Visit note: national archery squad

The squad wants a sparring partner that never tires: a robot on a wheeled cart that draws, aims and shoots a real recurve bow at 70 m. An attendant nocks each arrow.

- **Bow:** their own 70 inch bow, 24 mm thick at the grip and not to be drilled. Brace height is 220 mm, draw 30 inch, 222 N at full draw, and up to 4 kg dressed. Arrows are 775 mm long.
- **Shooting:** every arrow in the ten ring, 122 mm across, corrected for wind. The slowest bow shoots at 45 m/s. The aim must shift 5 m to either side at the target with the cart parked. Arrows leave 1.4 to 1.75 m above the ground. Match rhythm is one arrow in 20 s.
- **Safety:** losing power must not loose an arrow. A drawn bow must be let down, and the cart pushed, without power. Nothing may move by itself while hands are at the string.
- **Getting about:** doors 1.0 m wide and 2.0 m high with the bow off; at most 2.1 m long with it on; at most 320 kg for their van's lift. It drives itself at 3.5 km/h over paving and short turf, and up 1 in 12 ramps.
- **Supply:** 48 V on board, six hours away from the mains, recharged overnight from 230 V.
- **Weather:** outdoors, in wind and the odd light shower.
- **Operator's panel:** a 17 inch touch panel with the VESA 100 pattern.

We expect two orders a year, each for one customer, who will ask for single spares years later. This is a premium product: accuracy and looks come before cost, but no order will pay for expensive tooling.

We have a general prototype shop with machining, sheet work, welding, plastics and assembly. Outside suppliers cover castings, mouldings, printing, gears, springs, heat treatment, grinding, coating and circuit boards.

## Design

**What the shot asks**

1. **Angles.** The ten ring allows ±61 mm at 70 m, or 0.87 mrad for all errors together. A 45 m/s arrow needs ½ asin(9.81 × 70 / 45²) = 9.9° before drag, so elevation runs from 0 to 12°. Five metres aside is 4.1°, so yaw is ±5°. From brace to full draw the string moves about 500 mm.

**A bow beside the column**

2. **Layout.** A yaw table carries a column, and a beam pivots on its head, 1,430 mm up. The beam holds both bow and draw carriage, so the 222 N closes inside it and the column carries mainly weight.
   - With the bow in the middle plane, the drawn string would have to stay ahead of the column. That moves the bow 635 mm forward and makes the robot 2.45 m long, over the limit.
   - Set 150 mm to the left, the lower limb of the upright bow passes the column with over 80 mm to spare. The price is a twist of 222 × 0.15 = 33 N·m on the carriage. Four guide blocks, 76 mm apart along the beam, take it with 440 N per pair.
3. **Beam and column.** The beam's spine is a 150 × 50 × 8 aluminium tube, milled flat for its slide. The column is a 100 × 100 × 5 aluminium tube. Under the beam's weight the pitch link pushes at most 340 N sideways at the head: 340 × 920 / 57,300 mm³ = 5.5 MPa. Stiffness sizes both.

**Aiming with long levers**

4. **Yaw.** A sealed crossed-roller ring carries the table, and a ball screw moves its tail 950 mm behind. Gear teeth at the ring's 83 mm radius with 0.05 mm of play would give 42 mm at the target; the same play at the tail gives 4 mm. Two acetal pads carry the tail. Even if all 90 kg of the turning mass (estimated) lay on them, friction would need 90 × 9.81 × 0.2 × 0.8 = 141 N·m. The screw gives 700 × 0.95 = 665 N·m.
5. **Pitch.** A gearbox at the head with one arc minute of play would cost 20 mm at the target. Instead, a 652 mm link lifts the beam 878 mm behind its pivot, and its foot runs 460 mm along the table. At 12° the link leans 44°. If all 36 kg of beam and carriage (estimated) hung on it, the foot would need 36 × 9.81 × tan 44° = 340 N, against 1,400 N rated.
6. **Pivots.** Head and link foot each have two 7205 angular-contact bearings, 34 mm apart. The link's top has one self-aligning bearing that floats, so only the head points the beam.

**One slide, used three times**

7. Yaw, pitch and draw share a 16 × 5 ball screw, size 15 rails, motor mount and end block. A 200 W servo gives 0.64 × 2π × 0.9 / 0.005 = 720 N, rated at 700 N, against 222 N of draw. Pitch has 400 W. Each end has a buffer and a switch that trips 3 mm before it.
8. Bought mounts vary in their hole spacing, so each sits on one round dowel, which locates, and one diamond pin, which only clocks.

**Letting go without power**

9. A steel finger with two prongs holds the string above and below the nock. An electromagnet in its place would drop the string when power fails. Here a spring keeps a sear over the finger's tail. The string pulls 12 mm from the pivot and the sear bears about 59 mm away, so it sees 45 N. Friction and spring take about 23 N of the solenoid's 40 N.
10. A shot takes four switches in series: safety relay, shoot button, arrow sensor and controller. Two enabling buttons flank the screen, 400 mm apart. Holding the one near the shoot button gives torque to the wheels alone; holding both gives it to the three slides alone, and permits the shot. With neither held, no drive has torque. A lever on the draw servo lifts its brake, so that the string can pull the carriage toward home without power.
11. A cradle and jaw squeeze the grip between acetal pads with four screws that pass around it. The cradle's 20 mm stem slides 20 mm and rolls 3° in a ball bush, so the bow can jump forward as from a loose hand.

**Six wheels under an aiming machine**

12. Two 320 mm wheels in the middle drive and steer by their speed difference; four sprung castors stand at the corners. A steered axle would need room to turn, while this cart turns on the spot. The castors lock along or across the base, so a parked cart stays put.
13. On a 1 in 12 ramp, 280 kg needs 280 × 9.81 × (0.083 + 0.03) = 310 N. The motors give 2 × 29 / 0.16 = 362 N.
14. The frame is welded steel tube 60 mm high under an 8 mm aluminium deck. Two 48 V, 21 Ah packs hang below it, which keeps their 28 kg low.

**Cables**

15. Those for the beam run from the rear cabinet under the deck, up through the ring's bore and the column and round the head; four of the eight go on into the spine. A slack loop feeds the carriage.

**Making two a year**

- Frame: sawn tube and laser-cut steel, welded in a jig and powder-coated.
- Deck, table and flat plates: laser-cut aluminium, then drilled in jigs. Table and spine are milled where slides sit.
- Head, hub, link, lugs, saddles, hand, bow arm and cradle: 6061, milled from the block, with each pair of bearing seats in one set-up.
- Shafts, spacers, ring seat and ring hub: turned. The spacers between paired bearings are ground together.
- Finger, sear and stem: steel, hardened and ground.
- Covers: 2 mm 5052 (nose rim and cabinet floor 3 mm), laser-cut and, where they are not flat, bent or rolled, so single spares need no tool.
- Pods and console shell: 3 mm ABS, vacuum-formed with 3° draft. One pod shape serves both sides.
- Humps, collar, tail plug, quiver clip and cuff: sintered PA12.
- Bought: motors, screws, rails, bearings, wheels, dampers, batteries, electronics, bow and arrows.

**Order of assembly**

1. Weld and coat the frame; fit deck, tail, drive units and castors.
2. Fit batteries, yaw slide, ring and table, then the pitch slide.
3. Fit the cabinet around its wired gear plate.
4. Dowel on the column, then the head with its bearings.
5. Build the beam on the bench, push it onto the head's shaft and close the link.
6. Fit covers, nose, quiver, console and pods, then the bow; zero the sensors.

For service, each battery slides out lengthwise after four screws, with the castors turned along the base, and the cabinet opens from behind.

**Check against the brief**

- Bow of 222 N and 4 kg, undrilled: met; draw force has a margin of three. The string pulls 63 mm above the stem and bends it with 222 × 63 / 785 mm³ = 18 MPa; 4 kg even 150 mm ahead of the bush add 7.5 MPa, and C45 bears over 300. At full draw a 775 mm arrow reaches 53 mm past its rest.
- Ten ring and wind correction: to be tested. Moving the 6 kg carriage 500 mm tilts the sprung cart about 0.4 mrad, or 28 mm at the target, and the table bends under the link's foot. The controller corrects both at full draw, by the beam's inclinometer.
- Aim 5 m aside: met, 6.1 m. Slowest bow: met, 12° against 9.9° before drag and about 10.8° with it (22 g arrow, drag coefficient 2.6).
- Arrow height: met, 1.55 to 1.59 m at the bow.
- 20 s rhythm: to be tested. Draw and return take 6.7 s; the rest is for aiming and nocking.
- Power loss and pushing: met. The sear's spring needs no current. Pull knobs lift the wheel brakes, and on level paving 280 kg then take 280 × 9.81 × 0.03 = 82 N, plus the gears' drag.
- Let-down without power: missed. The string's pull fades to nothing at brace, so friction stops the screw before the carriage is home. The draw screw must get a hand crank for the rest; its place is to be worked out, as the hub stands 36 mm ahead of the screw's end block and the servo closes the other end.
- Hands at the string: met for the attendant. With a single enabling button, whoever holds it could reach the string with the other hand. The second one lies beyond the first hand's span, so both hands are at the console whenever table, beam or carriage can move, or the shoot button, in the first hand's reach, can loose the string. To drive, the second hand steers on a field at the screen's far edge, 300 mm from the first button, and the wheels stop when it lifts.
- People around the robot: missed. Apart from the stop buttons, the enabling buttons are their only safeguard at the string and at the open gaps around link foot, humps and post, and there are no bumpers. The gaps need guards that clear the table's swing; their shape is to be worked out. Nose and tail need bumpers that stop the wheels. The brakes hold with 2 × 2 × 25 / 0.16 = 625 N, which takes at least 0.28 m to stop 280 kg from 4 km/h. How far the bumpers yield, and how early the sonars slow the cart, is to be worked out.
- Doors: met, 0.89 m wide with a castor swung out, 1.57 m high without the bow.
- Length: met, 1.81 m.
- Mass: met by estimate at 250 kg. The springs are set for 245 kg above the wheels, so it may approach 280 kg.
- 3.5 km/h: met on paving, 4 km/h. Short turf: to be tested; the motors' 362 N allow a rolling resistance of 362 / (280 × 9.81) = 0.13.
- Ramp: to be tested. At its foot the middle wheels hang 25 mm low. Springs of 35 N/mm would let their load fall from 456 N to about 130 N each, so they could slip; 24.5 N/mm with 10 mm of preload keeps 220 N. Each middle wheel adds about 100 N of its own weight, so the two press with 640 N. As they start to climb, with 1,050 N on the front castors, the push needed is 280 × 9.81 × 0.03 + (1,050 + 640) × 0.083 = 223 N. So the foot asks for a grip of 223 / 640 = 0.35, more than the ramp itself with 310 / 1,112 = 0.28. Dry paving gives that; wet turf may give less.
- Six hours: to be tested. 2.0 kWh allows 336 W on average. Recharging: met, 42 Ah / 8 A = 5.3 h.
- Showers: met outside the cabinet, by the ratings of the bought parts. The cabinet drains and its mains inlet is sealed, but the drives, computer and relays in it aren't rated against spray; whether its slits and door keep that out is to be tested. Spray would get into plain servos, wheel motors, solenoid, sensors and console, so these are ordered to IP54, proof against splashes from any side, and the robot can keep shooting if the cabinet stays dry. For steady rain it needs a cover, which the parts list still lacks.
- VESA 100: met, four M4 screws 100 × 100 mm apart.
- Tooling and spares: met for the made parts; only pod and console shell need a forming mould each, to be kept for spares. How long the bought parts stay on sale must be asked of their makers.
- Cost: not costed.

**To do next**

1. Work out the hand crank, the guards and the bumpers, and bring them into the model that follows, which still lacks them; it can't be released before.
2. Test the ten ring, the rhythm, turf, the ramp, the six hours and the cabinet in spray on the first robot.
3. Choose a rain cover and add it to the parts list.
4. Ask the makers of the bought parts how long these stay on sale.

design.py (build123d, millimetres) builds the pieces and their assembly, and ends with product, the parts list, where each made piece names the folder of its shop programs. Its other words: bodies: what moves as one, the first standing still; joins: how the copies of a body hold; joints: a tree, each at 0 in the pose drawn; stops: copies that meet at the end of a range; loops: pins that close a linkage; couples: gears, screws, belts and cables; rolls: how it runs on the floor; springs: their two ends; cables: drawn only; order: each copy with the way it comes from, and how far; show: about six seconds of the product at work; along: threaded on before the wire is fixed; beside: lies by the product; yearly: how many are made in a year; spec: the ratings, loads, sizes and flows of such a product; drives: what moves each axis; tools: tool points with their payload; tolerances: datums, sizes and fits that matter, by piece. Part 1 of 6:

FILE: design.py
"""Archery training robot: a six-wheeled cart with a yaw table, a column, a pitching draw beam and a recurve bow.

+x points to the target, +y to the robot's left. Pieces of the base and the table are drawn in the robot's frame,
those of the beam about its pivot, and repeated pieces about their own axis or foot.
"""
import math
from contextlib import contextmanager
from typing import NamedTuple

from build123d import *


UP, DOWN, FORE, AFT, LEFT, RIGHT = (0, 0, 1), (0, 0, -1), (1, 0, 0), (-1, 0, 0), (0, 1, 0), (0, -1, 0)
HERE, CUT, KEEP = Location(), Mode.SUBTRACT, Mode.INTERSECT
PITCH = {3: 0.5, 4: 0.7, 5: 0.8, 6: 1, 8: 1.25, 10: 1.5, 12: 1.75, 16: 2}
CLEARANCE = {3: 3.4, 3.5: 3.9, 4: 4.5, 5: 5.5, 6: 6.6, 8: 9, 10: 11}
COUNTERBORE = {4: 8, 5: 10, 6: 11, 8: 15}
RIVET_NUTS = {5: (7, 11), 6: (9, 13)}  # hole, and length as set
DOWEL_FIT = 0.02  # holes for dowels are reamed so much under size where they are pressed in, and over size where they slip
DIAMOND_HEAD, DIAMOND_SHANK, DIAMOND_LAND, DIAMOND_TIP = (6, 7), (4, 6), 1, 4  # diamond pin DIN 6321 form C, short
LEAD_IN = 0.5
SKIN = 2  # covers of aluminium sheet
SKIN_BEND = 3


class Fixing(NamedTuple):
    """A set of like screws: their kind and size, the way they point, and where their heads bear.
    For dowels: the way they are pressed in, and their middles. Of a "Diamond" pair the first is a round dowel, which locates,
    and the second a diamond pin, which only clocks."""
    kind: str
    d: float
    length: float
    way: tuple
    points: list

    def at(self, place):
        """The same screws, seen from the frame in which their own frame stands at place."""
        return self._replace(way=turned(place, self.way), points=[moved(place, p) for p in self.points])


def moved(place, point):
    return tuple(round(c, 4) + 0.0 for c in (place * Pos(*point)).position)


def turned(place, way):
    return tuple(round(c, 8) + 0.0 for c in (place * Pos(*way)).position - place.position)


def grid(xs, ys, zs):
    xs, ys, zs = (v if isinstance(v, (list, tuple)) else [v] for v in (xs, ys, zs))
    return [(x, y, z) for x in xs for y in ys for z in zs]


def both(half, middle=0):
    return [middle - half, middle + half]


def circle_of(count, diameter, start=0):
    return [(diameter / 2 * cos(a), diameter / 2 * sin(a)) for a in (start + 360 * k / count for k in range(count))]


def sin(degrees):
    return math.sin(math.radians(degrees))


def cos(degrees):
    return math.cos(math.radians(degrees))


def tan(degrees):
    return math.tan(math.radians(degrees))


# ---------------------------------------------------------------- sizes: frame and deck
FRAME_Z, FRAME_H, FRAME_WALL, TUBE_R = 344, 60, 2, 4
CROSS_X, CROSS_W, CROSS_HALF = (-650, 690), 100, 300
RAIL_Y, RAIL_W = 160, 40
OUTRIGGER_X = 375
DECK_Z, DECK_T = FRAME_Z + FRAME_H, 8
DECK_TOP = DECK_Z + DECK_T
DECK_X, DECK_HALF = (-775, 816), 316
PAD_T = 10
TRAY_X, TRAY_LENGTH, TRAY_HALF, TRAY_Z, TRAY_T = 240, 270, 135, 150, 3
PACK = (250, 240, 170)
RAIL_SCREWS = Fixing("Flat", 6, 20, DOWN, grid([-480, -110, 210, 540], 0, DECK_TOP))
CROSS_SCREWS = RAIL_SCREWS._replace(points=grid(0, both(265), DECK_TOP))
DECK_SCREWS = [RAIL_SCREWS.at(Pos(0, y, 0)) for y in both(RAIL_Y)] + [CROSS_SCREWS.at(Pos(x, 0, 0)) for x in CROSS_X]
TRAY_SCREWS = Fixing("Cap", 6, 16, UP, grid(both(95), both(RAIL_Y), FRAME_Z - TRAY_T))
TRAY_SCREWS_IN_RAIL = TRAY_SCREWS._replace(points=[(x + u, 0, z) for x in both(TRAY_X) for u, y, z in TRAY_SCREWS.points if y > 0])
PACK_SCREWS = Fixing("Cap", 6, 10, UP, grid(both(95), both(90), TRAY_Z))
LOOM_HOLE_X, LOOM_HOLE_HALF, WINDOW_X = -560, (30, 135), 250
LOOM_BAR_X, LOOM_BAR_TOP = (-440, -120, 340), 379
YAW_MOTOR_WAY, YAW_SWITCH_WAY, DECK_WAY_D = (-250, -285), (-296, 205), 30
LEVEL_AT = Pos(300, 0, DECK_TOP)
LEVEL_SCREWS = Fixing("Cap", 4, 12, DOWN, grid(both(32), 0, 4))

# castors, about the swivel axis at the floor, +x leading
CASTOR_Y, CASTOR_D, CASTOR_W, TRAIL = 225, 260, 84, 50
HEADINGS = {"rear right": -90, "rear left": -90, "front right": 90, "front left": -90}
SWIVEL_Z = (310, 320, 328, FRAME_Z - PAD_T)
FORK_HALF, FORK_T, ARM_T, AXLE_D, AXLE_HALF = 63, 6, 8, 20, 48
ARM_PIVOT, ARM_STOP, ARM_RANGE = (50, 175), 45, (-4, 12)
# As drawn, at ride height, a castor's two shocks push with 144 N each and a drive wheel's with 735 N: 4 x 374 + 2 x 456 N carry 245 kg of sprung mass.
# Between the stop pins a castor's shocks are 122 to 159 long and a drive wheel's 131 to 169, which is inside their strokes.
DAMPER_X, DAMPER_Y, DAMPER_Z, DAMPER_LENGTH, EYE_HALF = -80, 81, 132, 150, 7
LOCK_Y, LOCK_Z, LOCK_STROKE = FORK_HALF + 11, (262, 300), 16
SWIVEL_SCREWS = Fixing("Cap", 8, 14, UP, grid(both(44), both(40), SWIVEL_Z[2]))
FORK_SCREWS = Fixing("Cap", 8, 14, UP, [(x, y, SWIVEL_Z[0] - FORK_T) for x, y in circle_of(4, 64, 45)])
AXLE_SCREW = Fixing("Cap", 8, 25, RIGHT, [(-TRAIL, AXLE_HALF + ARM_T, CASTOR_D / 2)])
DAMPER_LOW = Fixing("Cap", 8, 40, RIGHT, [(DAMPER_X, DAMPER_Y + EYE_HALF, DAMPER_Z)])
DAMPER_HIGH = Fixing("Cap", 8, 40, RIGHT, [(DAMPER_X, DAMPER_Y + EYE_HALF, DAMPER_Z + DAMPER_LENGTH)])
LOCK_SCREWS = Fixing("Cap", 5, 10, RIGHT, grid(both(15), FORK_HALF + 3, 274))

# drive units, about the wheel's axis at the swing arm's inner face, +y outward
WHEEL_D, WHEEL_W, WHEEL_Y = 320, 80, 78
HANGER_Y, HANGER_T = RAIL_Y + RAIL_W / 2, 8
SWING_Y, SWING_T, SWING_PIVOT, SWING_STOP, SWING_RANGE = HANGER_Y + HANGER_T + 3, 30, 250, 100, 7
STUB_D, STUB_SHOULDER, BUSH_FLANGE_T, STUB_END, STOP_PIN_D = 25, 38, 2, SWING_T + 0.5, 16
STUB_SCREW = Fixing("Cap", 10, 25, RIGHT, [(0, STUB_END + 5, 0)])
DRIVE_DAMPER_X, DRIVE_DAMPER_Y, HUB_FACE = 95, -24, 38
GEAR_SCREWS = Fixing("Cap", 6, 30, RIGHT, [(x, SWING_T - 10, z) for x, z in circle_of(4, 100, 45)])
WHEEL_SCREWS = Fixing("Cap", 8, 20, RIGHT, [(x, HUB_FACE + 6, z) for x, z in circle_of(4, 42, 45)])
SWING_DAMPER = Fixing("Cap", 8, 50, LEFT, [(DRIVE_DAMPER_X, DRIVE_DAMPER_Y - EYE_HALF, 0)])
HANGER_DAMPER = Fixing("Cap", 8, 30, LEFT, [(DRIVE_DAMPER_X, DRIVE_DAMPER_Y - EYE_HALF, DAMPER_LENGTH)])
BRAKE_LEVER_AT = (52, -175, 0)

# side pods, on the left; the right one is the same, turned round
POD_Y, POD_Z, POD_HALF, POD_R, POD_EDGE, POD_WALL, DRAFT = (320, 386), (124, 482), (446, 548), 45, 14, 3, 3
INSET_Z, INSET_HALF, INSET_R, INSET_DEPTH, PANEL_TOP, PANEL_GAP = (165, 445), (356, 452), 24, 6, 368, 8
POD_TOP_SCREWS = Fixing("Button", 5, 14, (0, -sin(DRAFT), -cos(DRAFT)), grid([425, 455], 352, POD_Z[1] + (POD_Y[1] - 352) * tan(DRAFT)))
POD_LOW_SCREWS = Fixing("Button", 5, 14, (0, -sin(DRAFT), cos(DRAFT)), grid(OUTRIGGER_X, 352, POD_Z[0] - (POD_Y[1] - 352) * tan(DRAFT)))
KNOB_D = 10
BRAKE_KNOBS = [Pos(x, *POD_LOW_SCREWS.points[0][1:]) * Rot(180 + DRAFT, 0, 0) for x in both(325)]  # under the right pod; in the left one their holes are drains

# nose and tail
NOSE_X, NOSE_HALF, NOSE_Z, NOSE_LEAN, CORNER_R, RIM_W, RIM_T, RIM_X = 845, 350, (345, 553), 4, 40, 35, 3, 612
STRIP_Z, STRIP_X = (488, 496), 683
NOSE = Pos(NOSE_X, 0, NOSE_Z[1]) * Rot(0, NOSE_LEAN, 0)
SONAR_D, INLET_D = 18, 30
SONARS = [NOSE * Pos(0, y, -23) * Rot(0, 90, 0) for y in both(294)]
NOSE_BRACKET_T = 5
NOSE_SCREWS = Fixing("Button", 5, 8, RIGHT, grid(575, NOSE_HALF, [358, 387]))
LINER_SCREWS = Fixing("Button", 5, 8, DOWN, grid([632, 720], NOSE_HALF - RIM_W - 12, DECK_TOP + SKIN))
TAIL_X, TAIL_HALF, TAIL_LEAN, TAIL_FRONT = -802, 330, 7, -542
TAIL = Pos(TAIL_X, 0, DECK_TOP) * Rot(0, 0, 180) * Rot(0, TAIL_LEAN, 0)
FLOOR_TOP = DECK_TOP + RIM_T

# cabinet
CABINET_FRONT, CABINET_TOP, CABINET_HALF, CABINET_R = -455, 1005, 302, 60
CABINET_BACK = (-785, -745)  # at its foot and at its top
DOOR_SEAM, SEAM_W, RIB_T = -722, 15, 10
DRIP_EDGE = 8  # the roof reaches over the door's top
RIB_Y = CABINET_HALF - SKIN - RIB_T / 2
VENT_Y, VENT_Z = 186, 798
PLATE_X, PLATE_T = -490, 4
LAMP_X, LAMP_Y, LAMP_Z, LAMP_WAY_Z = -511, -340, 977, 952
BUTTON_X, BUTTON_Z, INLET_AT, BREAKER_AT = (-643, -583), 567, (-662, 492), (-597, 496)
DOOR_LEAN = math.degrees(math.atan2(CABINET_BACK[1] - CABINET_BACK[0], CABINET_TOP - FLOOR_TOP))
DOOR = Pos(CABINET_BACK[0], 0, FLOOR_TOP) * Rot(0, DOOR_LEAN, 0)
STOP_AT = DOOR * Pos(0, 0, 490) * Rot(0, -90, 0)
BUTTON_DEPTH = 30
ISOLATOR_AT = Pos(-640, CABINET_HALF, 880) * Rot(-90, 0, 0)
ROUTER_AT = Pos(-655, -55, CABINET_TOP)
AERIAL_AT = Pos(65, -155, 0)  # on the router's corner, outside the sweep of the beam's tail
RIB_SCREWS = Fixing("Cap", 5, 25, UP, grid([-745, -500], both(RIB_Y), DECK_Z))
HOOD_FRONT_SCREWS = Fixing("White", 4, 10, AFT, grid(CABINET_FRONT, both(RIB_Y), [470, 900]))
HOOD_TOP_SCREWS = Fixing("White", 4, 10, DOWN, grid([-700, -560], both(RIB_Y), CABINET_TOP))
SIDE_SCREWS = Fixing("White", 4, 10, RIGHT, grid([-710, -486], CABINET_HALF, [430, 880]))
DOOR_SCREWS = Fixing("White", 4, 10, RIGHT, grid(-735, CABINET_HALF, [480, 760]))
PLATE_SCREWS = Fixing("Flat", 4, 14, RIGHT, grid(-513, CABINET_HALF - SKIN, [480, 850]))
LAMP_SCREWS = Fixing("Cap", 5, 20, RIGHT, grid(both(11, LAMP_X), -RIB_Y + RIB_T / 2, 925))
ROUTER_SCREWS = Fixing("Button", 4, 8, UP, grid(0, both(110), -SKIN))
GRAB_SCREWS = Fixing("Button", 5, 10, UP, grid(-690, both(64, 205), CABINET_TOP - SKIN))
FAN_SCREWS = Fixing("Button", 4, 30, FORE, [(PLATE_X - PLATE_T - 25, y + u, VENT_Z + v) for y in both(VENT_Y) for u, v in ((-52.5, -52.5), (52.5, 52.5))])
UNITS = {  # on the gear plate: width, height, depth, and the places (y, z)
    "Servo drive": (40, 150, 100, [(-205, 600), (-150, 600), (-95, 600)]),
    "Branch fuses": (56, 100, 45, [(-41, 600)]),
    "Wheel drive": (140, 140, 40, [(62, 600)]),
    "Charger": (100, 200, 60, [(195, 600)]),
    "Computer": (200, 130, 60, [(0, 790)]),
    "Contactor": (50, 64, 60, [(-210, 920), (-150, 920)]),
    "Safety relay": (23, 100, 110, [(-95, 920)]),
    "Converter": (60, 100, 35, [(-35, 920)]),
    "Fuse holder": (70, 84, 35, [(35, 920)]),
    "Logic fuses": (36, 84, 35, [(92, 920)]),
}
BOARD_SIZE, BOARD_T, BOARD_AT, STANDOFF = (110, 70), 1.6, (170, 920), 12
BOARD_PLUGS = {"supply": (40, 14), "control": (40, -12), "solenoid": (-46, -11), "lamps": (-40, 14), "permit": (-20, 24), "arrow": (-48, 3)}
EARTH_AT, GROMMET_D = (-255, 480), 14
EARTH_STUDS = {  # on the inner faces of the cabinet's panels, with +z inward
    "Right side": Pos(-630, SKIN - CABINET_HALF, 468) * Rot(-90, 0, 0),
    "Left side": Pos(-630, CABINET_HALF - SKIN, 468) * Rot(90, 0, 0),
    "Cabinet hood": Pos(-640, -265, CABINET_TOP - SKIN) * Rot(180, 0, 0),
    "Cabinet door": DOOR * Pos(SKIN, -240, 40) * Rot(0, 90, 0),
}
EARTH_SCREW = Fixing("Button", 5, 10, DOWN, [(-540, -260, FLOOR_TOP)])  # bonds tail and deck, on bare metal
BOARD_SCREWS = Fixing("Cap", 3, 6, DOWN, grid(both(BOARD_SIZE[0] / 2 - 5), both(BOARD_SIZE[1] / 2 - 5), BOARD_T))

# console and quiver
POST_X, POST_Y, POST, POST_TOP = -178, 309, (120, 20), 1155
POST_WAY_X, POST_WAY_Z, POST_WAY_D = POST_X - 30, 1000, 20
POST_FACE = POST_Y + POST[1] / 2
CONSOLE_SIZE, CONSOLE_TILT = (470, 330, 48), 20
CONSOLE = Pos(POST_X, 386, 1127) * Rot(90 + CONSOLE_TILT, 0, 0)
BRACKET_T, CONSOLE_WAY = 5, (POST_WAY_X - POST_X, -132)
POST_FOOT_SCREWS = Fixing("Cap", 8, 20, DOWN, grid(both(76, POST_X), [262, 302], DECK_TOP + PAD_T))
POST_TOP_SCREWS = Fixing("Cap", 5, 8, LEFT, grid(both(18, POST_X), POST_FACE - FRAME_WALL, [1088, 1124]))
VESA_SCREWS = Fixing("Cap", 4, 16, DOWN, grid(both(50), both(50, -45), BRACKET_T))  # VESA 100
SHELL_SCREWS = Fixing("White", 4, 10, DOWN, grid(both(212), both(142), 0))
CONSOLE_BUTTONS = {name: Pos(200, y, -CONSOLE_SIZE[2]) * Rot(180, 0, 0) for name, y in (("Stop button", 90), ("Shoot button", 0), ("Enable button", -90))}  # beside the screen, toward the bow
SECOND_ENABLE = Pos(-200, -90, -CONSOLE_SIZE[2]) * Rot(180, 0, 0)  # across the screen, beyond the span of the hand on the first
BEZEL_T = 4
QUIVER_D, QUIVER_Z, QUIVER_LEAN, CLIP_T = 90, (-330, 295), 43, 6
CLIP_AT = Pos(POST_X, POST_FACE + CLIP_T + QUIVER_D / 2, 765)
QUIVER = CLIP_AT * Rot(0, QUIVER_LEAN, 0)
CLIP_SCREWS = Fixing("Cap", 5, 16, RIGHT, grid(0, -QUIVER_D / 2, both(80)))
ARROWS_AT, ARROW_D, ARROW_LENGTH = [(26, -8), (22, 14), (6, 0)], 5.5, 775

# screw slides, about the motor mount's inner face on the seating plane, +x toward the motor
SCREW_Z, SCREW_D, LEAD = 32, 16, 5
GUIDE_Y, GUIDE_H, BLOCK_X = 50, 28, 38
MOUNT_LENGTH, HOOD_Z, HOOD_HALF, HOOD_LIP, END_T = 85, 68, 72, 50, 16
NUT_HALF, SADDLE_HALF, WING_Z, EAR_Y, EAR_Z, CARRIAGE_T = 20, 70, 40, (78, 94), 73, 12
NECK_Z = (41, HOOD_LIP - 2)
NUT_FLANGE_T, NUT_FLAT, SLIDER_HALF = 10, NUT_HALF - 0.3, 34
MOUNT_SCREWS = Fixing("Cap", 6, 18, DOWN, grid([15, 60], both(38), 12))
SERVO_SCREWS = Fixing("Cap", 5, 16, AFT, [(MOUNT_LENGTH + 7, y, SCREW_Z + z) for y, z in circle_of(4, 70, 45)])
END_SCREWS = Fixing("Cap", 6, 35, DOWN, grid(-END_T / 2, both(58), 29))
NUT_SCREWS = Fixing("Cap", 5, 20, AFT, [(NUT_HALF + NUT_FLANGE_T, y, SCREW_Z + z) for y, z in circle_of(4, 38, 45)])
HOUSING_SCREWS = Fixing("Cap", 5, 16, DOWN, grid(both(12), both(20), SCREW_Z + NUT_HALF + 8))
BLOCK_SCREWS = Fixing("Cap", 4, 16, DOWN, grid(both(13), both(13), WING_Z))
EAR_SCREWS = Fixing("Flat", 6, 25, DOWN, grid(both(52), both(sum(EAR_Y) / 2), EAR_Z + CARRIAGE_T))
HOOD_SCREWS = Fixing("Button", 4, 8, DOWN, grid(0, both(25), HOOD_Z + SKIN))
MOUNT_DOWELS = Fixing("Diamond", 6, 14, DOWN, grid(37.5, both(38), 0))
END_DOWELS = Fixing("Diamond", 6, 14, DOWN, grid(-END_T / 2, both(47), 0))
EAR_DOWELS = Fixing("Diamond", 6, 14, DOWN, grid(0, both(sum(EAR_Y) / 2), EAR_Z))
GUIDE_W, SERVO_LENGTH = 15, {200: 105, 400: 140}
SWITCH_AT, SWITCH_D, SWITCH_LENGTH, BUFFER_Z = (34, 35), 12, 30, 56  # the switch lies flush in the end block, and trips before the carriage meets the buffer
LIMIT_D, LIMIT_PITCH, LIMIT_GAP, LIMIT_RUN = 8, 1, 1, 3  # the switch at the motor's end stands in the bed; the ball nut's flange passes over it and trips it so far before the buffer
LIMIT_FACE = SCREW_Z - NUT_FLAT - LIMIT_GAP
END_SEAT = 26.02  # H7 for a 6000 bearing, which floats in it as the screw warms


class Slide(NamedTuple):
    """A screw slide: its free length, its rails' length and screw pitch, the rails' places across it, and half its carriage's length."""
    span: float
    rail: float
    pitch: float
    rails: list
    half: float = SADDLE_HALF

    def rail_screws(self):
        count = int((self.rail - 30) // self.pitch) + 1
        return Fixing("Cap", 4, 16, DOWN, grid([(k - (count - 1) / 2) * self.pitch for k in range(count)], 0, 9.7))

    def rail_places(self):
        return [Pos(-self.span / 2, y, 0) for y in self.rails]

    def seat_screws(self):
        """All that is screwed to the piece on which the slide stands."""
        return [MOUNT_SCREWS, END_SCREWS.at(Pos(-self.span, 0, 0)), *(self.rail_screws().at(p) for p in self.rail_places())]

    def seat_dowels(self):
        """Those of mount and end block, and three low pins against which the first rail is pushed; the second is lined up from the saddle."""
        datum = Fixing("Dowel", 4, 8, DOWN, grid([-self.span / 2, *both(self.rail / 2 - 20, -self.span / 2)], self.rails[0] - GUIDE_W / 2 - 2, -1))
        return [MOUNT_DOWELS, END_DOWELS.at(Pos(-self.span, 0, 0)), datum]

    def limit_at(self, z=0):
        """A point on the limit switch's axis."""
        return NUT_HALF + NUT_FLANGE_T - self.half - BUFFER_T - LIMIT_RUN, 0, z

    def hood_screws(self):
        return HOOD_SCREWS._replace(points=HOOD_SCREWS.at(Pos(12, 0, 0)).points + HOOD_SCREWS.at(Pos(-self.span - END_T / 2, 0, 0)).points)


YAW_SLIDE, PITCH_SLIDE, DRAW_SLIDE = Slide(250, 240, 60, [GUIDE_Y], SLIDER_HALF), Slide(625, 615, 60, both(GUIDE_Y)), Slide(746, 740, 60, both(GUIDE_Y))

# yaw ring and table
YAW_X, YAW_RANGE, YAW_LEVER = 620, 5, 950
TABLE_Z, TABLE_T, TABLE_X, TABLE_HALF = 485, 12, (-403, 766), 196  # at full yaw it stays 25 clear of nose, post and cabinet
TABLE_TOP = TABLE_Z + TABLE_T
RING, RING_Z = (80, 165, 22), 460  # RU124 crossed-roller ring
YAW = Pos(YAW_X, 0, 0)
YAW_AXIS = Pos(YAW_X - YAW_LEVER, -YAW_SLIDE.span / 2, DECK_TOP) * Rot(0, 0, -90)
PITCH_AXIS = Pos(305, 0, TABLE_TOP)
RING_OUTER_SCREWS = Fixing("Cap", 5, 70, DOWN, [(x, y, RING_Z + 15) for x, y in circle_of(10, 148, 18)])
RING_INNER_SCREWS = Fixing("Flat", 5, 25, DOWN, [(x, y, TABLE_TOP) for x, y in circle_of(10, 97, 18)])
RING_DOWELS = Fixing("Diamond", 6, 14, DOWN, grid(both(76), 0, DECK_TOP))
SLIDE_PAD_SCREWS = Fixing("Cap", 8, 30, DOWN, grid(-170, both(135), TABLE_TOP))
YAW_PIN_D = 16
COVER_TOP, COVER_INNER, COVER_SEAM, HUMP_TOP, HUMP_X = 548, 100, 533, 597, (-192, -150)
COVER_Y = (COVER_INNER + TABLE_HALF + SKIN) / 2
COVER_SCREWS = Fixing("Button", 4, 10, RIGHT, grid([-383, 249, 500], TABLE_HALF + SKIN, TABLE_Z + TABLE_T / 2))
FRONT_COVER_SCREWS = Fixing("Button", 4, 10, RIGHT, grid([580, 740], TABLE_HALF + SKIN, TABLE_Z + TABLE_T / 2))
HUMP_SCREWS = Fixing("Tapping", 3.5, 9.5, UP, grid([-370, -220], 0, COVER_TOP - SKIN))
LOOM_AT, LOOM_WAY_D, PITCH_CABLE_AT, TABLE_WAY_D = (607, -14), 50, (500, 40), 36

# column
COLUMN_X, COLUMN_Y, COLUMN_HALF, COLUMN_R, COLUMN_LEAN = (540, 716), -45, 90, 18, 1.5
SHROUD_Z = (602, 1345)
SHROUD_SEAM, SEAM_GAP = ((588, 1062), (647, 1144)), 7
CORE_X, CORE, CORE_WALL = 610, 100, 5
CAP_Z = SHROUD_Z[1] - PAD_T
FACE = Pos(COLUMN_X[1], COLUMN_Y, SHROUD_Z[0]) * Rot(0, -COLUMN_LEAN, 0)
HANDLE_Z, HANDLE_Y, HANDLE_PITCH, HANDLE_PLATE_T = 575, 43, 160, 4
COLLAR_PEGS = grid(690, both(78, COLUMN_Y), COVER_TOP)
COLUMN_SCREWS = Fixing("Cap", 8, 20, DOWN, grid([553, 699], both(74, COLUMN_Y), TABLE_TOP + PAD_T))
COLUMN_DOWELS = Fixing("Diamond", 6, 14, DOWN, grid([547, 699], COLUMN_Y, TABLE_TOP))
HANDLE_SCREWS = Fixing("Button", 6, 16, FORE, grid(-SKIN - HANDLE_PLATE_T, both(HANDLE_Y), both(HANDLE_PITCH / 2, HANDLE_Z)))
SHROUD_TOP_SCREWS = {"rear": Fixing("White", 4, 10, RIGHT, grid([575, 625], COLUMN_HALF, CAP_Z + 4)), "front": Fixing("White", 4, 10, RIGHT, grid(663, COLUMN_HALF, CAP_Z + 4))}
SHROUD_LOW_SCREWS = {"rear": Fixing("Tapping", 3.5, 9.5, RIGHT, grid(571, COLUMN_HALF, SHROUD_Z[0] + 12)), "front": Fixing("Tapping", 3.5, 9.5, RIGHT, grid(680, COLUMN_HALF, SHROUD_Z[0] + 12))}

# pivots, about their axis at the housing's open face, +y toward the lug
PIVOT_R, HOUSING_W, PIVOT_GAP, LUG_W = 62, 90, 2, 70
BEARING, BEARING_GAP, RETAINER, SHAFT_SEAT = (25, 52, 15), 34, (84, 5), 55  # a matched pair of 7205, back to back
RETAINER_GAP = 0.2  # so that the retainer bears on the outer ring
BORE_DEPTH = RETAINER[1] + 2 * BEARING[2] + BEARING_GAP
WELL, LINK_WELL = (44, 84), 78
RETAINER_SCREWS = Fixing("Flat", 4, 12, RIGHT, [(x, 0, z) for x, z in circle_of(4, 68, 45)])
SHAFT_SCREW = Fixing("Cap", 10, 25, RIGHT, [(0, PIVOT_GAP + SHAFT_SEAT + 5, 0)])
EYE_W = 18  # the link's top has one self-aligning 2205
EYE_SPACER = (BORE_DEPTH + PIVOT_GAP - EYE_W) / 2
ENCODER_PILOT, SHAFT_HEAD, SOCKET = 10, -BORE_DEPTH - 5, (12, 12)
ENCODER_SCREWS = Fixing("White", 3, 10, LEFT, grid(both(14), -HOUSING_W, 0))
RIM_SCREWS = [Fixing("Flat", 4, 12, AFT, grid(PIVOT_R - 0.2, both(13), 0)).at(Rot(0, angle, 0)) for angle in both(8)]
LINK_RIM = Pos(0, -HOUSING_W / 2, 0) * Rot(0, 38, 0)
LUG_H = 71
LUG_SCREWS = Fixing("Cap", 8, 80, DOWN, grid(both(44), both(19, PIVOT_GAP + LUG_W / 2), -1))
LUG_DOWELS = Fixing("Diamond", 6, 14, DOWN, grid(both(44), PIVOT_GAP + LUG_W / 2, -LUG_H))
POINTER_SCREW = Fixing("Button", 4, 8, DOWN, [(16, -sum(EAR_Y) / 2, EAR_Z + CARRIAGE_T + 1)])
HEAD_X, HEAD_Y, HEAD_Z = 607, -30, 1430
HEAD = Pos(HEAD_X, HEAD_Y, HEAD_Z)
HEAD_SCREWS = Fixing("Cap", 8, 110, DOWN, grid(both(45), [-75, -22], 6))
HEAD_DOWELS = Fixing("Dowel", 6, 28, DOWN, grid(both(38), -48, CAP_Z + PAD_T / 2 - HEAD_Z))  # they pass clear through the cap

# beam and link
ELEVATION, ELEVATION_RANGE = 4.3, (0, 12)
LINK_LENGTH, LINK_HALF, LINK_Y, LINK_U, LINK_W = 652, 55, 7, -878, -126
FOOT_Z = TABLE_TOP + EAR_Z + CARRIAGE_T + LUG_H


def beam_at(elevation):
    return Pos(HEAD_X, 0, HEAD_Z) * Rot(0, -elevation, 0)


def foot_at(elevation):
    """Where the link's foot stands along the table."""
    x, _, z = moved(beam_at(elevation), (LINK_U, 0, LINK_W))
    return x + math.sqrt(LINK_LENGTH ** 2 - (z - FOOT_Z) ** 2)


def lean_at(elevation):
    return math.degrees(math.acos((moved(beam_at(elevation), (LINK_U, 0, LINK_W))[2] - FOOT_Z) / LINK_LENGTH))


BEAM = beam_at(ELEVATION)
FOOT = Pos(foot_at(ELEVATION), LINK_Y, FOOT_Z)
LINK = FOOT * Rot(0, -lean_at(ELEVATION), 0)
TOP_LUG = Pos(LINK_U, LINK_Y, LINK_W) * Rot(0, 180, 0)
SPINE_U, SPINE_HALF, SPINE_W, SPINE_WALL, SPINE_STOCK = (-1155, -83), 75, (-40, 9), 8, 1  # a 150 x 50 tube with its top milled flat
DRAW_AXIS = Pos(SPINE_U[1] - END_T - DRAW_SLIDE.span, 0, SPINE_W[1]) * Rot(0, 0, 180)
# Full draw is 30 inch. The saddle meets the rear buffer at 31.5 inch, which long limbs bear, with the arrow still 18 past its rest.
# The travel ahead of this bow's string is for bows of less brace height, down to 155.
DRAW_RANGE, FULL_DRAW, BUFFER_T = (-65, 535), 500, 3
CARRIAGE_U = DRAW_AXIS.position.X + BUFFER_T + SADDLE_HALF + DRAW_RANGE[1]
HUB_W = 100
HUB_FACE_Y = HEAD_Y + PIVOT_GAP + HUB_W
BELLY_HALF, BELLY_W, BELLY_R, BELLY_U, TAIL_U, TAIL_W = SPINE_HALF + 2 * SKIN, (-103, -8), 36, -1228, -1273, 48
TONGUE_SCREWS = Fixing("Cap", 8, 20, UP, grid([-180, -112], [-10, 25], SPINE_W[0]))
TONGUE_DOWELS = Fixing("Diamond", 6, 14, UP, grid([-192, -96], 7, SPINE_W[0] + SPINE_WALL))
HUB_RIM = Pos(0, HEAD_Y + PIVOT_GAP + HUB_W / 2, 0) * Rot(0, 25, 0)
LUG_PAD_SCREWS = Fixing("Flat", 6, 25, UP, grid(both(78, LINK_U), [-20, 15], LINK_W + LUG_H) + grid(both(78, LINK_U), 64, LINK_W + LUG_H))
BELLY_SCREWS = Fixing("White", 4, 10, RIGHT, grid([-1060, -620, -150], BELLY_HALF, -20))
GAUGE_POST_D, GAUGE_POST_H = 18, HOOD_Z + SKIN + 1
GAUGE_AT = Pos(-1135, 0, SPINE_W[1] + GAUGE_POST_H)
GAUGE_SCREWS = Fixing("Cap", 4, 20, DOWN, grid([-8, 80], 0, 10))
GAUGE_PLUG = moved(GAUGE_AT, (30, 0, 0))
GAUGE_POSTS, GAUGE_STUD = [(x, y, SPINE_W[1]) for x, y, _ in GAUGE_SCREWS.at(GAUGE_AT).points], (6, 9)
GROMMET_AT, SIDE_WAY, SPINE_WAY, SPINE_WAY_D = (-1170, 20), (-730, -20), (-300, 35), 30
MOTOR_WAY = moved(DRAW_AXIS, (MOUNT_LENGTH + SERVO_LENGTH[200] - 32, 39, 0))
CAMERA_AT, CAMERA_FOOT, CAMERA_WAY = Pos(-240, SPINE_HALF, -22), (30, 12), -32
CAMERA_SCREWS = Fixing("Cap", 4, 20, RIGHT, grid(both(11), 14, 0))
CAMERA_DOWELS = Fixing("Diamond", 6, 14, RIGHT, grid(both(23), 0, 0))

# bow, its mount and the release
BOW_Y, BOW_U, BOW_W, BOW_TILT, ARROW_W = 150, 160, 55, 1.5, 118
GRIP_U, GRIP_DEPTH, BRACE = 195, 36, 220
STRING_U = GRIP_U - BRACE
BOW = Pos(BOW_U, BOW_Y, BOW_W) * Rot(0, -BOW_TILT, 0)
LIMB_LINE, LIMB_T, RISER_HALF = [(50, 235), (-46, 460, 900), (-209, 735, 215), (-141, 868)], 7, 12
LIMB_SLOPE = math.degrees(math.atan2(LIMB_LINE[0][0] - LIMB_LINE[1][0], LIMB_LINE[1][1] - LIMB_LINE[0][1]))
BUTT = Pos(LIMB_LINE[0][0], 0, LIMB_LINE[0][1]) * Rot(0, -LIMB_SLOPE, 0)
NOCK, NOCK_D, BEAD = (STRING_U, BOW_Y, ARROW_W), 7, 3  # the string kinks at the arrow, not on the two prongs
SERVING = Pos(*NOCK) * Rot(0, -BOW_TILT, 0)
BEADS = [SERVING * Pos(0, 0, side * (NOCK_D + BEAD) / 2) for side in (1, -1)]  # the nock fits between two knots
STRING_END, LIMB_ROOT, LIMB_BEND = (moved(BOW.inverse(), NOCK)[0], 0, 738), moved(BUTT, (0, 0, 18)), 22
WINDOW_Y, REST_AT = -7, moved(BOW.inverse(), (GRIP_U + 2, BOW_Y, ARROW_W))
LIMBS = {"upper limb": HERE, "lower limb": Rot(180, 0, 0)}
LIMB_BOLT = Fixing("Cap", 8, 25, AFT, [(LIMB_T / 2, 0, 18)]).at(BUTT)
SIGHT_SCREWS = Fixing("Cap", 5, 16, LEFT, grid(12, -30, both(18, 128)))
FLOAT_W, FLOAT_U, FLOAT_STROKE, ROLL_ARM = BOW_W, (134, 172), 20, 36
FLOAT_BUSH, FLOAT_COLLAR = (20, 32, 56), (40, 3)
STEM_FLANGE, STEM_SPIGOT = (42, 4), (14, 9)
CRADLE_U, GRIP_PAD_T, CRADLE_W, CRADLE_HALF, CRADLE_END = FLOAT_U[1], 6, (-5, 81), 30, GRIP_U + 62
STEM_U = CRADLE_U - 2 - FLOAT_BUSH[2] - FLOAT_STROKE  # the loosed string has 113 of room to swing past brace
STEM_SCREW = Fixing("Flat", 8, 25, AFT, [(GRIP_U - GRIP_PAD_T, BOW_Y, FLOAT_W)])
ROLL = math.degrees(math.asin(2 / ROLL_ARM))
BOW_ARM_Y, BOW_ARM_W = HUB_FACE_Y + 34, (-44, 58)
BOW_ARM_SCREWS = Fixing("Cap", 8, 40, RIGHT, grid(both(30), BOW_ARM_Y - 9, both(30)))
BOW_ARM_DOWELS = Fixing("Dowel", 6, 14, RIGHT, grid([-38, 50], HUB_FACE_Y, 0))
GRIP = Pos(GRIP_U, BOW_Y, sum(CRADLE_W) / 2)
PAD_SINK = 0.5  # the heads stay off the riser
GRIP_PAD_SCREWS = Fixing("Flat", 4, 14, LEFT, grid(GRIP_DEPTH / 2, RISER_HALF + PAD_SINK, both(16)))
JAW_PAD, CHEEK_PAD = GRIP, GRIP * Rot(180, 0, 0)
JAW_SCREWS = [Fixing("Cap", 6, length, RIGHT, grid(u, BOW_Y + CRADLE_HALF, both(35, sum(CRADLE_W) / 2))) for u, length in ((CRADLE_U + 8.5, 35), (CRADLE_END - 8, 60))]
ARROW_SENSOR_AT = Pos(sum(FLOAT_U) / 2, BOW_Y, CRADLE_W[1])
ARROW_SENSOR_SCREWS = Fixing("Button", 3, 10, DOWN, grid(0, both(19), 5))
WIND_AT = (34, HUB_FACE_Y + 17, BOW_ARM_W[1])
HAND = Pos(STRING_U - 12, BOW_Y - 12, ARROW_W)  # the finger's pivot
HAND_FOOT = SPINE_W[1] + EAR_Z + CARRIAGE_T - ARROW_W
HAND_BACK, HAND_RIGHT, FINGER_HALF, FINGER_TAIL, SEAR_Y, SEAR_STROKE, SEAR_X = -260, -21, 13, 62, 8.05, 8, (-57, -97, -195)
SEAR_D, FINGER_BORE = 7.96, 6.05  # both ground after hardening
SEAR_SOCKET, SEAR_PIN_X = (9, 14), SEAR_X[2] + 6
SEAR_NECK = (10, 2.5)  # behind its stop face, so that its switch lets go while the nose still holds the finger
FINGER_BLEND = 0.5  # at the roots of its prongs
FINGER_BUFFER_AT, BUFFER_POST = (4, 37, 0), (9, 19)
LATCH_SWITCHES = [(-32, -4.6, 0), (SEAR_X[1] - 3.5, SEAR_Y - 7.1, 0)]  # they see the finger shut and the sear home
HAND_SCREWS = Fixing("Cap", 5, 20, UP, grid([-245, -142], [-13, 27], HAND_FOOT - CARRIAGE_T))
HAND_DOWELS = Fixing("Diamond", 6, 14, DOWN, [(-230, -13, HAND_FOOT), (-157, 27, HAND_FOOT)])
HAND_CAP_SCREWS = Fixing("Cap", 4, 10, DOWN, grid([-21, -43], -14, FINGER_HALF + 4.2) + grid([-112, -249], [-14, 27], FINGER_HALF + 4.2) + grid(14, 60, FINGER_HALF + 4.2))


# ---------------------------------------------------------------- sketches and features
def outline(points):
    """A face in XY through corners (x, y) or (x, y, radius)."""
    corners = []
    for k, p in enumerate(points):
        here = Vector(*p[:2])
        if len(p) < 3 or not p[2]:
            corners.append((here, None, here))
            continue
        back, on = ((Vector(*points[j % len(points)][:2]) - here).normalized() for j in (k - 1, k + 1))
        half = math.acos(back.dot(on)) / 2
        run = p[2] / math.tan(half)
        corners.append((here + back * run, here + (back + on).normalized() * (p[2] / math.sin(half) - p[2]), here + on * run))
    edges = []
    for (start, middle, end), following in zip(corners, corners[1:] + corners[:1]):
        if middle is not None:
            edges.append(Edge.make_three_point_arc(start, middle, end))
        if (following[0] - end).length > 1e-6:
            edges.append(Edge.make_line(end, following[0]))
    return Face(Wire(edges))


def beside(line, gap):
    """The open line moved to its left by gap; its radii follow."""
    points = [Vector(*p[:2]) for p in line]
    ways = [(b - a).normalized() for a, b in zip(points, points[1:])]
    out = []
    for p, corner, a, b in zip(points, line, ways[:1] + ways, ways + ways[-1:]):
        q = p + Vector(-a.Y - b.Y, a.X + b.X) * (gap / (1 + a.dot(b)))
        out.append((q.X, q.Y, corner[2] - gap * math.copysign(1, a.cross(b).Z) if any(corner[2:]) else 0))
    return out


def band(line, thickness):
    """The section of a bent sheet that lies to the left of the line."""
    return line + beside(line, thickness)[::-1]


def rectangle(x0, x1, y0, y1, radius=0):
    return [(x0, y0, radius), (x1, y0, radius), (x1, y1, radius), (x0, y1, radius)]


def slot(a, b, width):
    way = (Vector(*b) - Vector(*a)).normalized() * (width / 2)
    side = Vector(-way.Y, way.X)
    return [(p.X, p.Y, width / 2) for p in (Vector(*a) - way - side, Vector(*b) + way - side, Vector(*b) + way + side, Vector(*a) - way + side)]


def prism(axis, points, start, end, mode=Mode.ADD, at=HERE):
    """Extrudes an outline, or a list of them, along x (y, z), y (x, z) or z (x, y)."""
    plane, way = {"x": (Plane.YZ, FORE), "y": (Plane.XZ, LEFT), "z": (Plane.XY, UP)}[axis]
    faces = [outline(p) for p in (points if isinstance(points[0], list) else [points])]
    extrude([f.moved(at * Pos(Vector(way) * start) * plane.location) for f in faces], end - start, dir=Axis((0, 0, 0), way).located(at).direction, mode=mode)


def block(x0, x1, y0, y1, z0, z1, mode=Mode.ADD, at=HERE):
    with Locations(at * Pos(min(x0, x1), min(y0, y1), min(z0, z1))):
        Box(abs(x1 - x0), abs(y1 - y0), abs(z1 - z0), align=Align.MIN, mode=mode)


def rounds(points, way, d, length, mode=Mode.ADD):
    with Locations(*(Plane(p, z_dir=way).location for p in (points if isinstance(points, list) else [points]))):
        Cylinder(d / 2, length, align=(Align.CENTER, Align.CENTER, Align.MIN), mode=mode)


def holes(points, way, d, depth):
    rounds(points, way, d, depth, CUT)


def countersink(points, way, d, depth):
    with Locations(*(Plane(p, z_dir=way).location for p in (points if isinstance(points, list) else [points]))):
        Cone(d / 2, d / 2 - depth, depth, align=(Align.CENTER, Align.CENTER, Align.MIN), mode=CUT)


def seat(point, way, d, depth):
    """A bore with its lead-in."""
    holes(point, way, d, depth)
    countersink(point, way, d + 2 * LEAD_IN, 2 * LEAD_IN)


def spun(axis, profile, mode=Mode.ADD, at=HERE):
    """Revolves a profile of (radius, place along the axis) about x, y or z."""
    way, across = {"x": (FORE, UP), "y": (LEFT, FORE), "z": (UP, FORE)}[axis]
    plane = Plane((0, 0, 0), x_dir=across, z_dir=Vector(across).cross(Vector(way)))
    revolve(outline(profile).moved(at * plane.location), Axis(at.position, turned(at, way)), mode=mode)


def sleeve(bore, outside, start, end, edge=LEAD_IN):
    """The profile of a ring with chamfered edges."""
    a, b = bore / 2, outside / 2
    return [(a + edge, start), (b - edge, start), (b, start + edge), (b, end - edge), (b - edge, end), (a + edge, end), (a, end - edge), (a, start + edge)]


def passing(*fixings, sunk=0):
    """Clearance holes, countersunk for flat heads; sunk: how far the heads lie under the face."""
    for f in fixings:
        holes([tuple(Vector(p) - Vector(f.way)) for p in f.points], f.way, CLEARANCE[f.d], f.length + 1)
        if f.kind == "Flat":
            countersink([tuple(Vector(p) - Vector(f.way) * sunk) for p in f.points], f.way, 2.24 * f.d + 0.2 + 2 * sunk, 0.62 * f.d + 0.2 + sunk)
        elif sunk:
            holes(f.points, tuple(-Vector(f.way)), COUNTERBORE[f.d], sunk)


def tapped(*fixings, beyond=None):
    """Threads, drilled on past the screws' tips; pilot holes for tapping screws."""
    for f in fixings:
        holes(f.points, f.way, 0.8 * f.d if f.kind == "Tapping" else f.d, f.length + (f.d + 1 if beyond is None else beyond))


def dowel_ends(dowels, side):
    """Their pressed (1) or their free (-1) ends."""
    return [tuple(Vector(p) + Vector(dowels.way) * (side * dowels.length / 2)) for p in dowels.points]


def round_dowels(dowels):
    return dowels._replace(points=dowels.points[:1]) if dowels.kind == "Diamond" else dowels


def pressed(*dowels, beyond=8):
    """Tight holes, reamed on past the dowels' ends."""
    for f in dowels:
        holes(dowel_ends(round_dowels(f), -1), f.way, f.d - DOWEL_FIT, f.length + beyond)
        if f.kind == "Diamond":
            holes(f.points[1], f.way, DIAMOND_SHANK[0] - DOWEL_FIT, f.length / 2 + beyond)


def slipped(*dowels):
    """Their holes in the piece that comes off."""
    for f in dowels:
        holes(dowel_ends(f, 1), tuple(-Vector(f.way)), f.d + DOWEL_FIT, f.length + f.d)


def nut_holes(*fixings):
    """Holes for rivet nuts."""
    for f in fixings:
        holes(f.points, f.way, RIVET_NUTS[f.d][0], f.length)


def earth_hole(panel):
    holes(EARTH_STUDS[panel].position, turned(EARTH_STUDS[panel], DOWN), 4, SKIN)


def limit_hole(slide, frame, wall):
    holes(moved(frame, slide.limit_at()), DOWN, LIMIT_D, wall)


def opposite(fixing, middle=0):
    """The same screws on the other side of the plane y = middle."""
    x, y, z = fixing.way
    return fixing._replace(way=(x, -y, z), points=[(x, 2 * middle - y, z) for x, y, z in fixing.points])


def pair(fixing):
    return fixing, opposite(fixing)


def box_tube(axis, u, v, wall, start, end, radius=TUBE_R):
    prism(axis, rectangle(*u, *v, radius), start, end)
    prism(axis, rectangle(u[0] + wall, u[1] - wall, v[0] + wall, v[1] - wall, max(radius - wall, 0)), start, end, CUT)


def arc_slot(centre, radius, angles, width, start, end):
    """A slot along y in which a stop pin swings; the angles count from +x toward +z."""
    with BuildSketch(Plane.XZ.offset(-start)) as way:
        SlotArc(Edge.make_three_point_arc(*((centre[0] + radius * cos(a), centre[1] + radius * sin(a)) for a in (angles[0], sum(angles) / 2, angles[1]))), width)
    extrude(way.sketch, end - start, dir=LEFT, mode=CUT)


# ---------------------------------------------------------------- frame
def make_cross_beam():
    with BuildPart() as p:
        box_tube("y", both(CROSS_W / 2), (FRAME_Z, DECK_Z), FRAME_WALL, -CROSS_HALF, CROSS_HALF)
        nut_holes(CROSS_SCREWS)
    return p.part


def make_long_rail():
    with BuildPart() as p:
        box_tube("x", both(RAIL_W / 2), (FRAME_Z, DECK_Z), FRAME_WALL, CROSS_X[0] + CROSS_W / 2, CROSS_X[1] - CROSS_W / 2)
        nut_holes(RAIL_SCREWS, TRAY_SCREWS_IN_RAIL)
    return p.part


def make_outrigger():
    with BuildPart() as p:
        box_tube("y", both(RAIL_W / 2), (FRAME_Z, DECK_Z), FRAME_WALL, HANGER_Y, DECK_HALF)
        holes((0, 250, FRAME_Z), UP, 6.6, 2 * FRAME_WALL)  # vent
    return p.part


def make_loom_bar():
    """The cables under the deck lie on it, and are tied through its slots."""
    with BuildPart() as p:
        prism("z", rectangle(-10, 10, *both(RAIL_Y - RAIL_W / 2)), LOOM_BAR_TOP - 3, LOOM_BAR_TOP)
        prism("z", [slot((0, y - 8), (0, y + 8), 6) for y in range(-120, 121, 30)], LOOM_BAR_TOP - 3, LOOM_BAR_TOP, CUT)
    return p.part


def make_castor_pad():
    """Round, so that the lock's pin can rise only into a hole: with the castor along the base or across it."""
    with BuildPart() as p:
        rounds((0, 0, SWIVEL_Z[3]), UP, 2 * (LOCK_Y + 14), PAD_T)
        holes((0, 0, SWIVEL_Z[3]), UP, 84, PAD_T)
        holes([(x, y, SWIVEL_Z[3]) for x, y in circle_of(4, 2 * LOCK_Y)], UP, 11, PAD_T)
        tapped(SWIVEL_SCREWS)
    return p.part


def make_drive_hanger():
    axle = WHEEL_D / 2
    with BuildPart() as p:
        prism("y", [(20, DECK_Z - 6, 5), (284, DECK_Z - 6, 5), (284, axle - 34, 30), (128, axle - 34, 15), (124, 290, 12), (70, 290, 15), (20, 340, 20)], 0, HANGER_T)
        holes((SWING_PIVOT, 0, axle), LEFT, STUB_SHOULDER + 0.3, HANGER_T)
        holes((DRIVE_DAMPER_X, 0, axle + DAMPER_LENGTH), LEFT, 8, HANGER_T)
        arc_slot((SWING_PIVOT, axle), SWING_STOP, both(SWING_RANGE - 0.15, 180), STOP_PIN_D + 0.6, 0, HANGER_T)
    return p.part

def make_swing_stub():
    """The swing arm's pivot; its collar is welded to the hanger's inner face.
    Its shoulder stands 1 out of the hanger, so that the turned journal alone sets the arm's end float."""
    back, r, shoulder = HANGER_Y - SWING_Y, STUB_D / 2 - 0.02, STUB_SHOULDER / 2
    with BuildPart() as p:
        spun("y", [(0, back - 6), (24.5, back - 6), (25, back - 5.5), (25, back), (shoulder, back), (shoulder, -BUSH_FLANGE_T - LEAD_IN), (shoulder - LEAD_IN, -BUSH_FLANGE_T), (r, -BUSH_FLANGE_T), (r, STUB_END - 1), (r - 1, STUB_END), (0, STUB_END)])
        tapped(STUB_SCREW)
    return p.part


def pod_screws(side):
    """Those of a pod's end; side 1 is toward +x."""
    return [f._replace(points=[(side * x, y, z) for x, y, z in f.points]) for f in (POD_TOP_SCREWS, POD_LOW_SCREWS)]


def pod_bracket(side):
    """A channel inside the pod's end; side 1 reaches toward +x."""
    inside = lambda y: (POD_Y[1] - y) * tan(DRAFT) - POD_WALL / cos(DRAFT)
    top, low = (lambda y: POD_Z[1] + inside(y)), (lambda y: POD_Z[0] - inside(y))
    x = OUTRIGGER_X
    with BuildPart() as p:
        prism("x", band([(368, top(368)), (DECK_HALF, top(DECK_HALF), 7), (DECK_HALF, low(DECK_HALF), 7), (368, low(368))], 3), -500, 500)
        prism("y", [(side * u, z) for u, z in [(x - 28, 110), (x + 28, 110), (x + 28, 370), (468, 435), (468, 495), (412, 495), (412, 455), (x - 28, 410)]], 300, 400, KEEP)
        nut_holes(*pod_screws(side))
    return p.part


def make_pod_bracket_a():
    return pod_bracket(1)


def make_pod_bracket_b():
    return pod_bracket(-1)


def make_nose_bracket():
    x, y = CROSS_X[1] - CROSS_W / 2, NOSE_HALF - SKIN
    with BuildPart() as p:
        prism("z", band([(x, 260), (x, y, 6 + NOSE_BRACKET_T), (560, y)], NOSE_BRACKET_T), NOSE_Z[0] + 3, NOSE_Z[0] + 52)
        tapped(NOSE_SCREWS)
    return p.part


POST_NOTCH = rectangle(*both(15, POST_WAY_X), POST_Y - POST[1] / 2 + FRAME_WALL, POST_FACE + 20, 5)  # for the console's cable, and as a drain


def make_deck():
    with BuildPart() as p:
        prism("z", rectangle(*DECK_X, -DECK_HALF, DECK_HALF, 20), DECK_Z, DECK_TOP)
        prism("z", [rectangle(-755, -495, -230, 230, 30), rectangle(-125, WINDOW_X, -135, 135, 30), rectangle(350, 460, -135, 135, 30), POST_NOTCH], DECK_Z, DECK_TOP, CUT)
        holes((*LOOM_AT, DECK_Z), UP, LOOM_WAY_D, DECK_T)
        holes([(*way, DECK_Z) for way in (PITCH_CABLE_AT, YAW_MOTOR_WAY, YAW_SWITCH_WAY)], UP, DECK_WAY_D, DECK_T)
        passing(*DECK_SCREWS, RIB_SCREWS)
        tapped(RING_OUTER_SCREWS.at(YAW), POST_FOOT_SCREWS, EARTH_SCREW, LEVEL_SCREWS.at(LEVEL_AT), *pair(LINER_SCREWS), *(f.at(YAW_AXIS) for f in YAW_SLIDE.seat_screws()))
        pressed(RING_DOWELS.at(YAW), *(f.at(YAW_AXIS) for f in YAW_SLIDE.seat_dowels()))
        limit_hole(YAW_SLIDE, YAW_AXIS, DECK_T)
    return p.part


def make_battery_tray():
    """Open at both ends: with its four screws out, the pack slides out lengthwise."""
    top, r = FRAME_Z - TRAY_T, 3
    with BuildPart() as p:
        prism("x", band([(-RAIL_Y - 11, top), (-TRAY_HALF, top, r), (-TRAY_HALF, TRAY_Z, r + TRAY_T), (TRAY_HALF, TRAY_Z, r + TRAY_T), (TRAY_HALF, top, r), (RAIL_Y + 11, top)], TRAY_T), -TRAY_LENGTH / 2, TRAY_LENGTH / 2)
        prism("y", rectangle(-95, 95, TRAY_Z + 45, top - 45, 25), -150, 150, CUT)
        passing(TRAY_SCREWS, PACK_SCREWS)
    return p.part


def make_battery():
    z = TRAY_Z + TRAY_T
    with BuildPart() as p:
        prism("z", rectangle(*both(PACK[0] / 2), *both(PACK[1] / 2), 10), z, z + PACK[2])
        block(-PACK[0] / 2 + 10, -PACK[0] / 2 + 50, -20, 20, z + PACK[2], z + PACK[2] + 16)  # keyed power socket
        tapped(PACK_SCREWS)
    return p.part


def make_level_sensor():
    with BuildPart() as p:
        block(-40, 40, -20, 20, 0, 4)
        block(-24, 24, -20, 20, 4, 24)
        passing(LEVEL_SCREWS)
    return p.part


# ---------------------------------------------------------------- castors and drive wheels
def make_swivel_plate():
    with BuildPart() as p:
        prism("z", rectangle(-55, 55, -50, 50, 10), *SWIVEL_Z[2:])
        spun("z", [(0, SWIVEL_Z[0] + 2), (20, SWIVEL_Z[0] + 2), (20, SWIVEL_Z[1]), (43, SWIVEL_Z[1]), (43, SWIVEL_Z[2]), (0, SWIVEL_Z[2])])
        passing(SWIVEL_SCREWS)
    return p.part


def make_swivel_race():
    with BuildPart() as p:
        spun("z", sleeve(40.1, 90, SWIVEL_Z[0], SWIVEL_Z[1] - 0.05))
        tapped(FORK_SCREWS)
    return p.part


def make_left_fork():  # a U of this depth won't leave the brake, so two halves are welded
    top, (x, z) = SWIVEL_Z[0], ARM_PIVOT
    with BuildPart() as p:
        prism("x", band([(FORK_HALF, 150), (FORK_HALF, top, 8 + FORK_T), (0, top)], FORK_T), -100, 100)
        prism("y", [(-95, top), (78, top), (78, z - 20, 15), (28, z - 20, 15), (-22, 220, 30), (-40, 264, 20), (-95, 264, 10)], -70, 70, KEEP)
        holes((x, -70, z), LEFT, 10.1, 140)
        arc_slot(ARM_PIVOT, ARM_STOP, (90 - ARM_RANGE[1] + 0.35, 90 - ARM_RANGE[0] - 0.35), 10.6, -70, 70)
        passing(FORK_SCREWS, DAMPER_HIGH)
        tapped(LOCK_SCREWS)
    return p.part


def make_right_fork():
    return mirror(make_left_fork(), Plane.XZ)


def make_castor_arm():
    (x, z), axle = ARM_PIVOT, CASTOR_D / 2
    with BuildPart() as p:
        prism("y", [(DAMPER_X - 14, axle - 13, 12), (-TRAIL + 6, axle - 15, 20), (x + 15, z - 10, 14), (x + 13, z + ARM_STOP + 13, 12), (x - 13, z + ARM_STOP + 13, 12), (x - 15, z + 8, 10), (-TRAIL, axle + 15, 30), (DAMPER_X - 14, axle + 16, 12)], AXLE_HALF, AXLE_HALF + ARM_T)
        holes(grid(x, AXLE_HALF, [z, z + ARM_STOP]), LEFT, 8, ARM_T)
        passing(AXLE_SCREW)
        tapped(DAMPER_LOW)
    return p.part


def make_castor_axle():
    with BuildPart() as p:
        spun("y", [(0, -AXLE_HALF), (9, -AXLE_HALF), (AXLE_D / 2, 1 - AXLE_HALF), (AXLE_D / 2, AXLE_HALF - 1), (9, AXLE_HALF), (0, AXLE_HALF)])
        tapped(*pair(AXLE_SCREW.at(Pos(TRAIL, 0, -CASTOR_D / 2))))
    return p.part
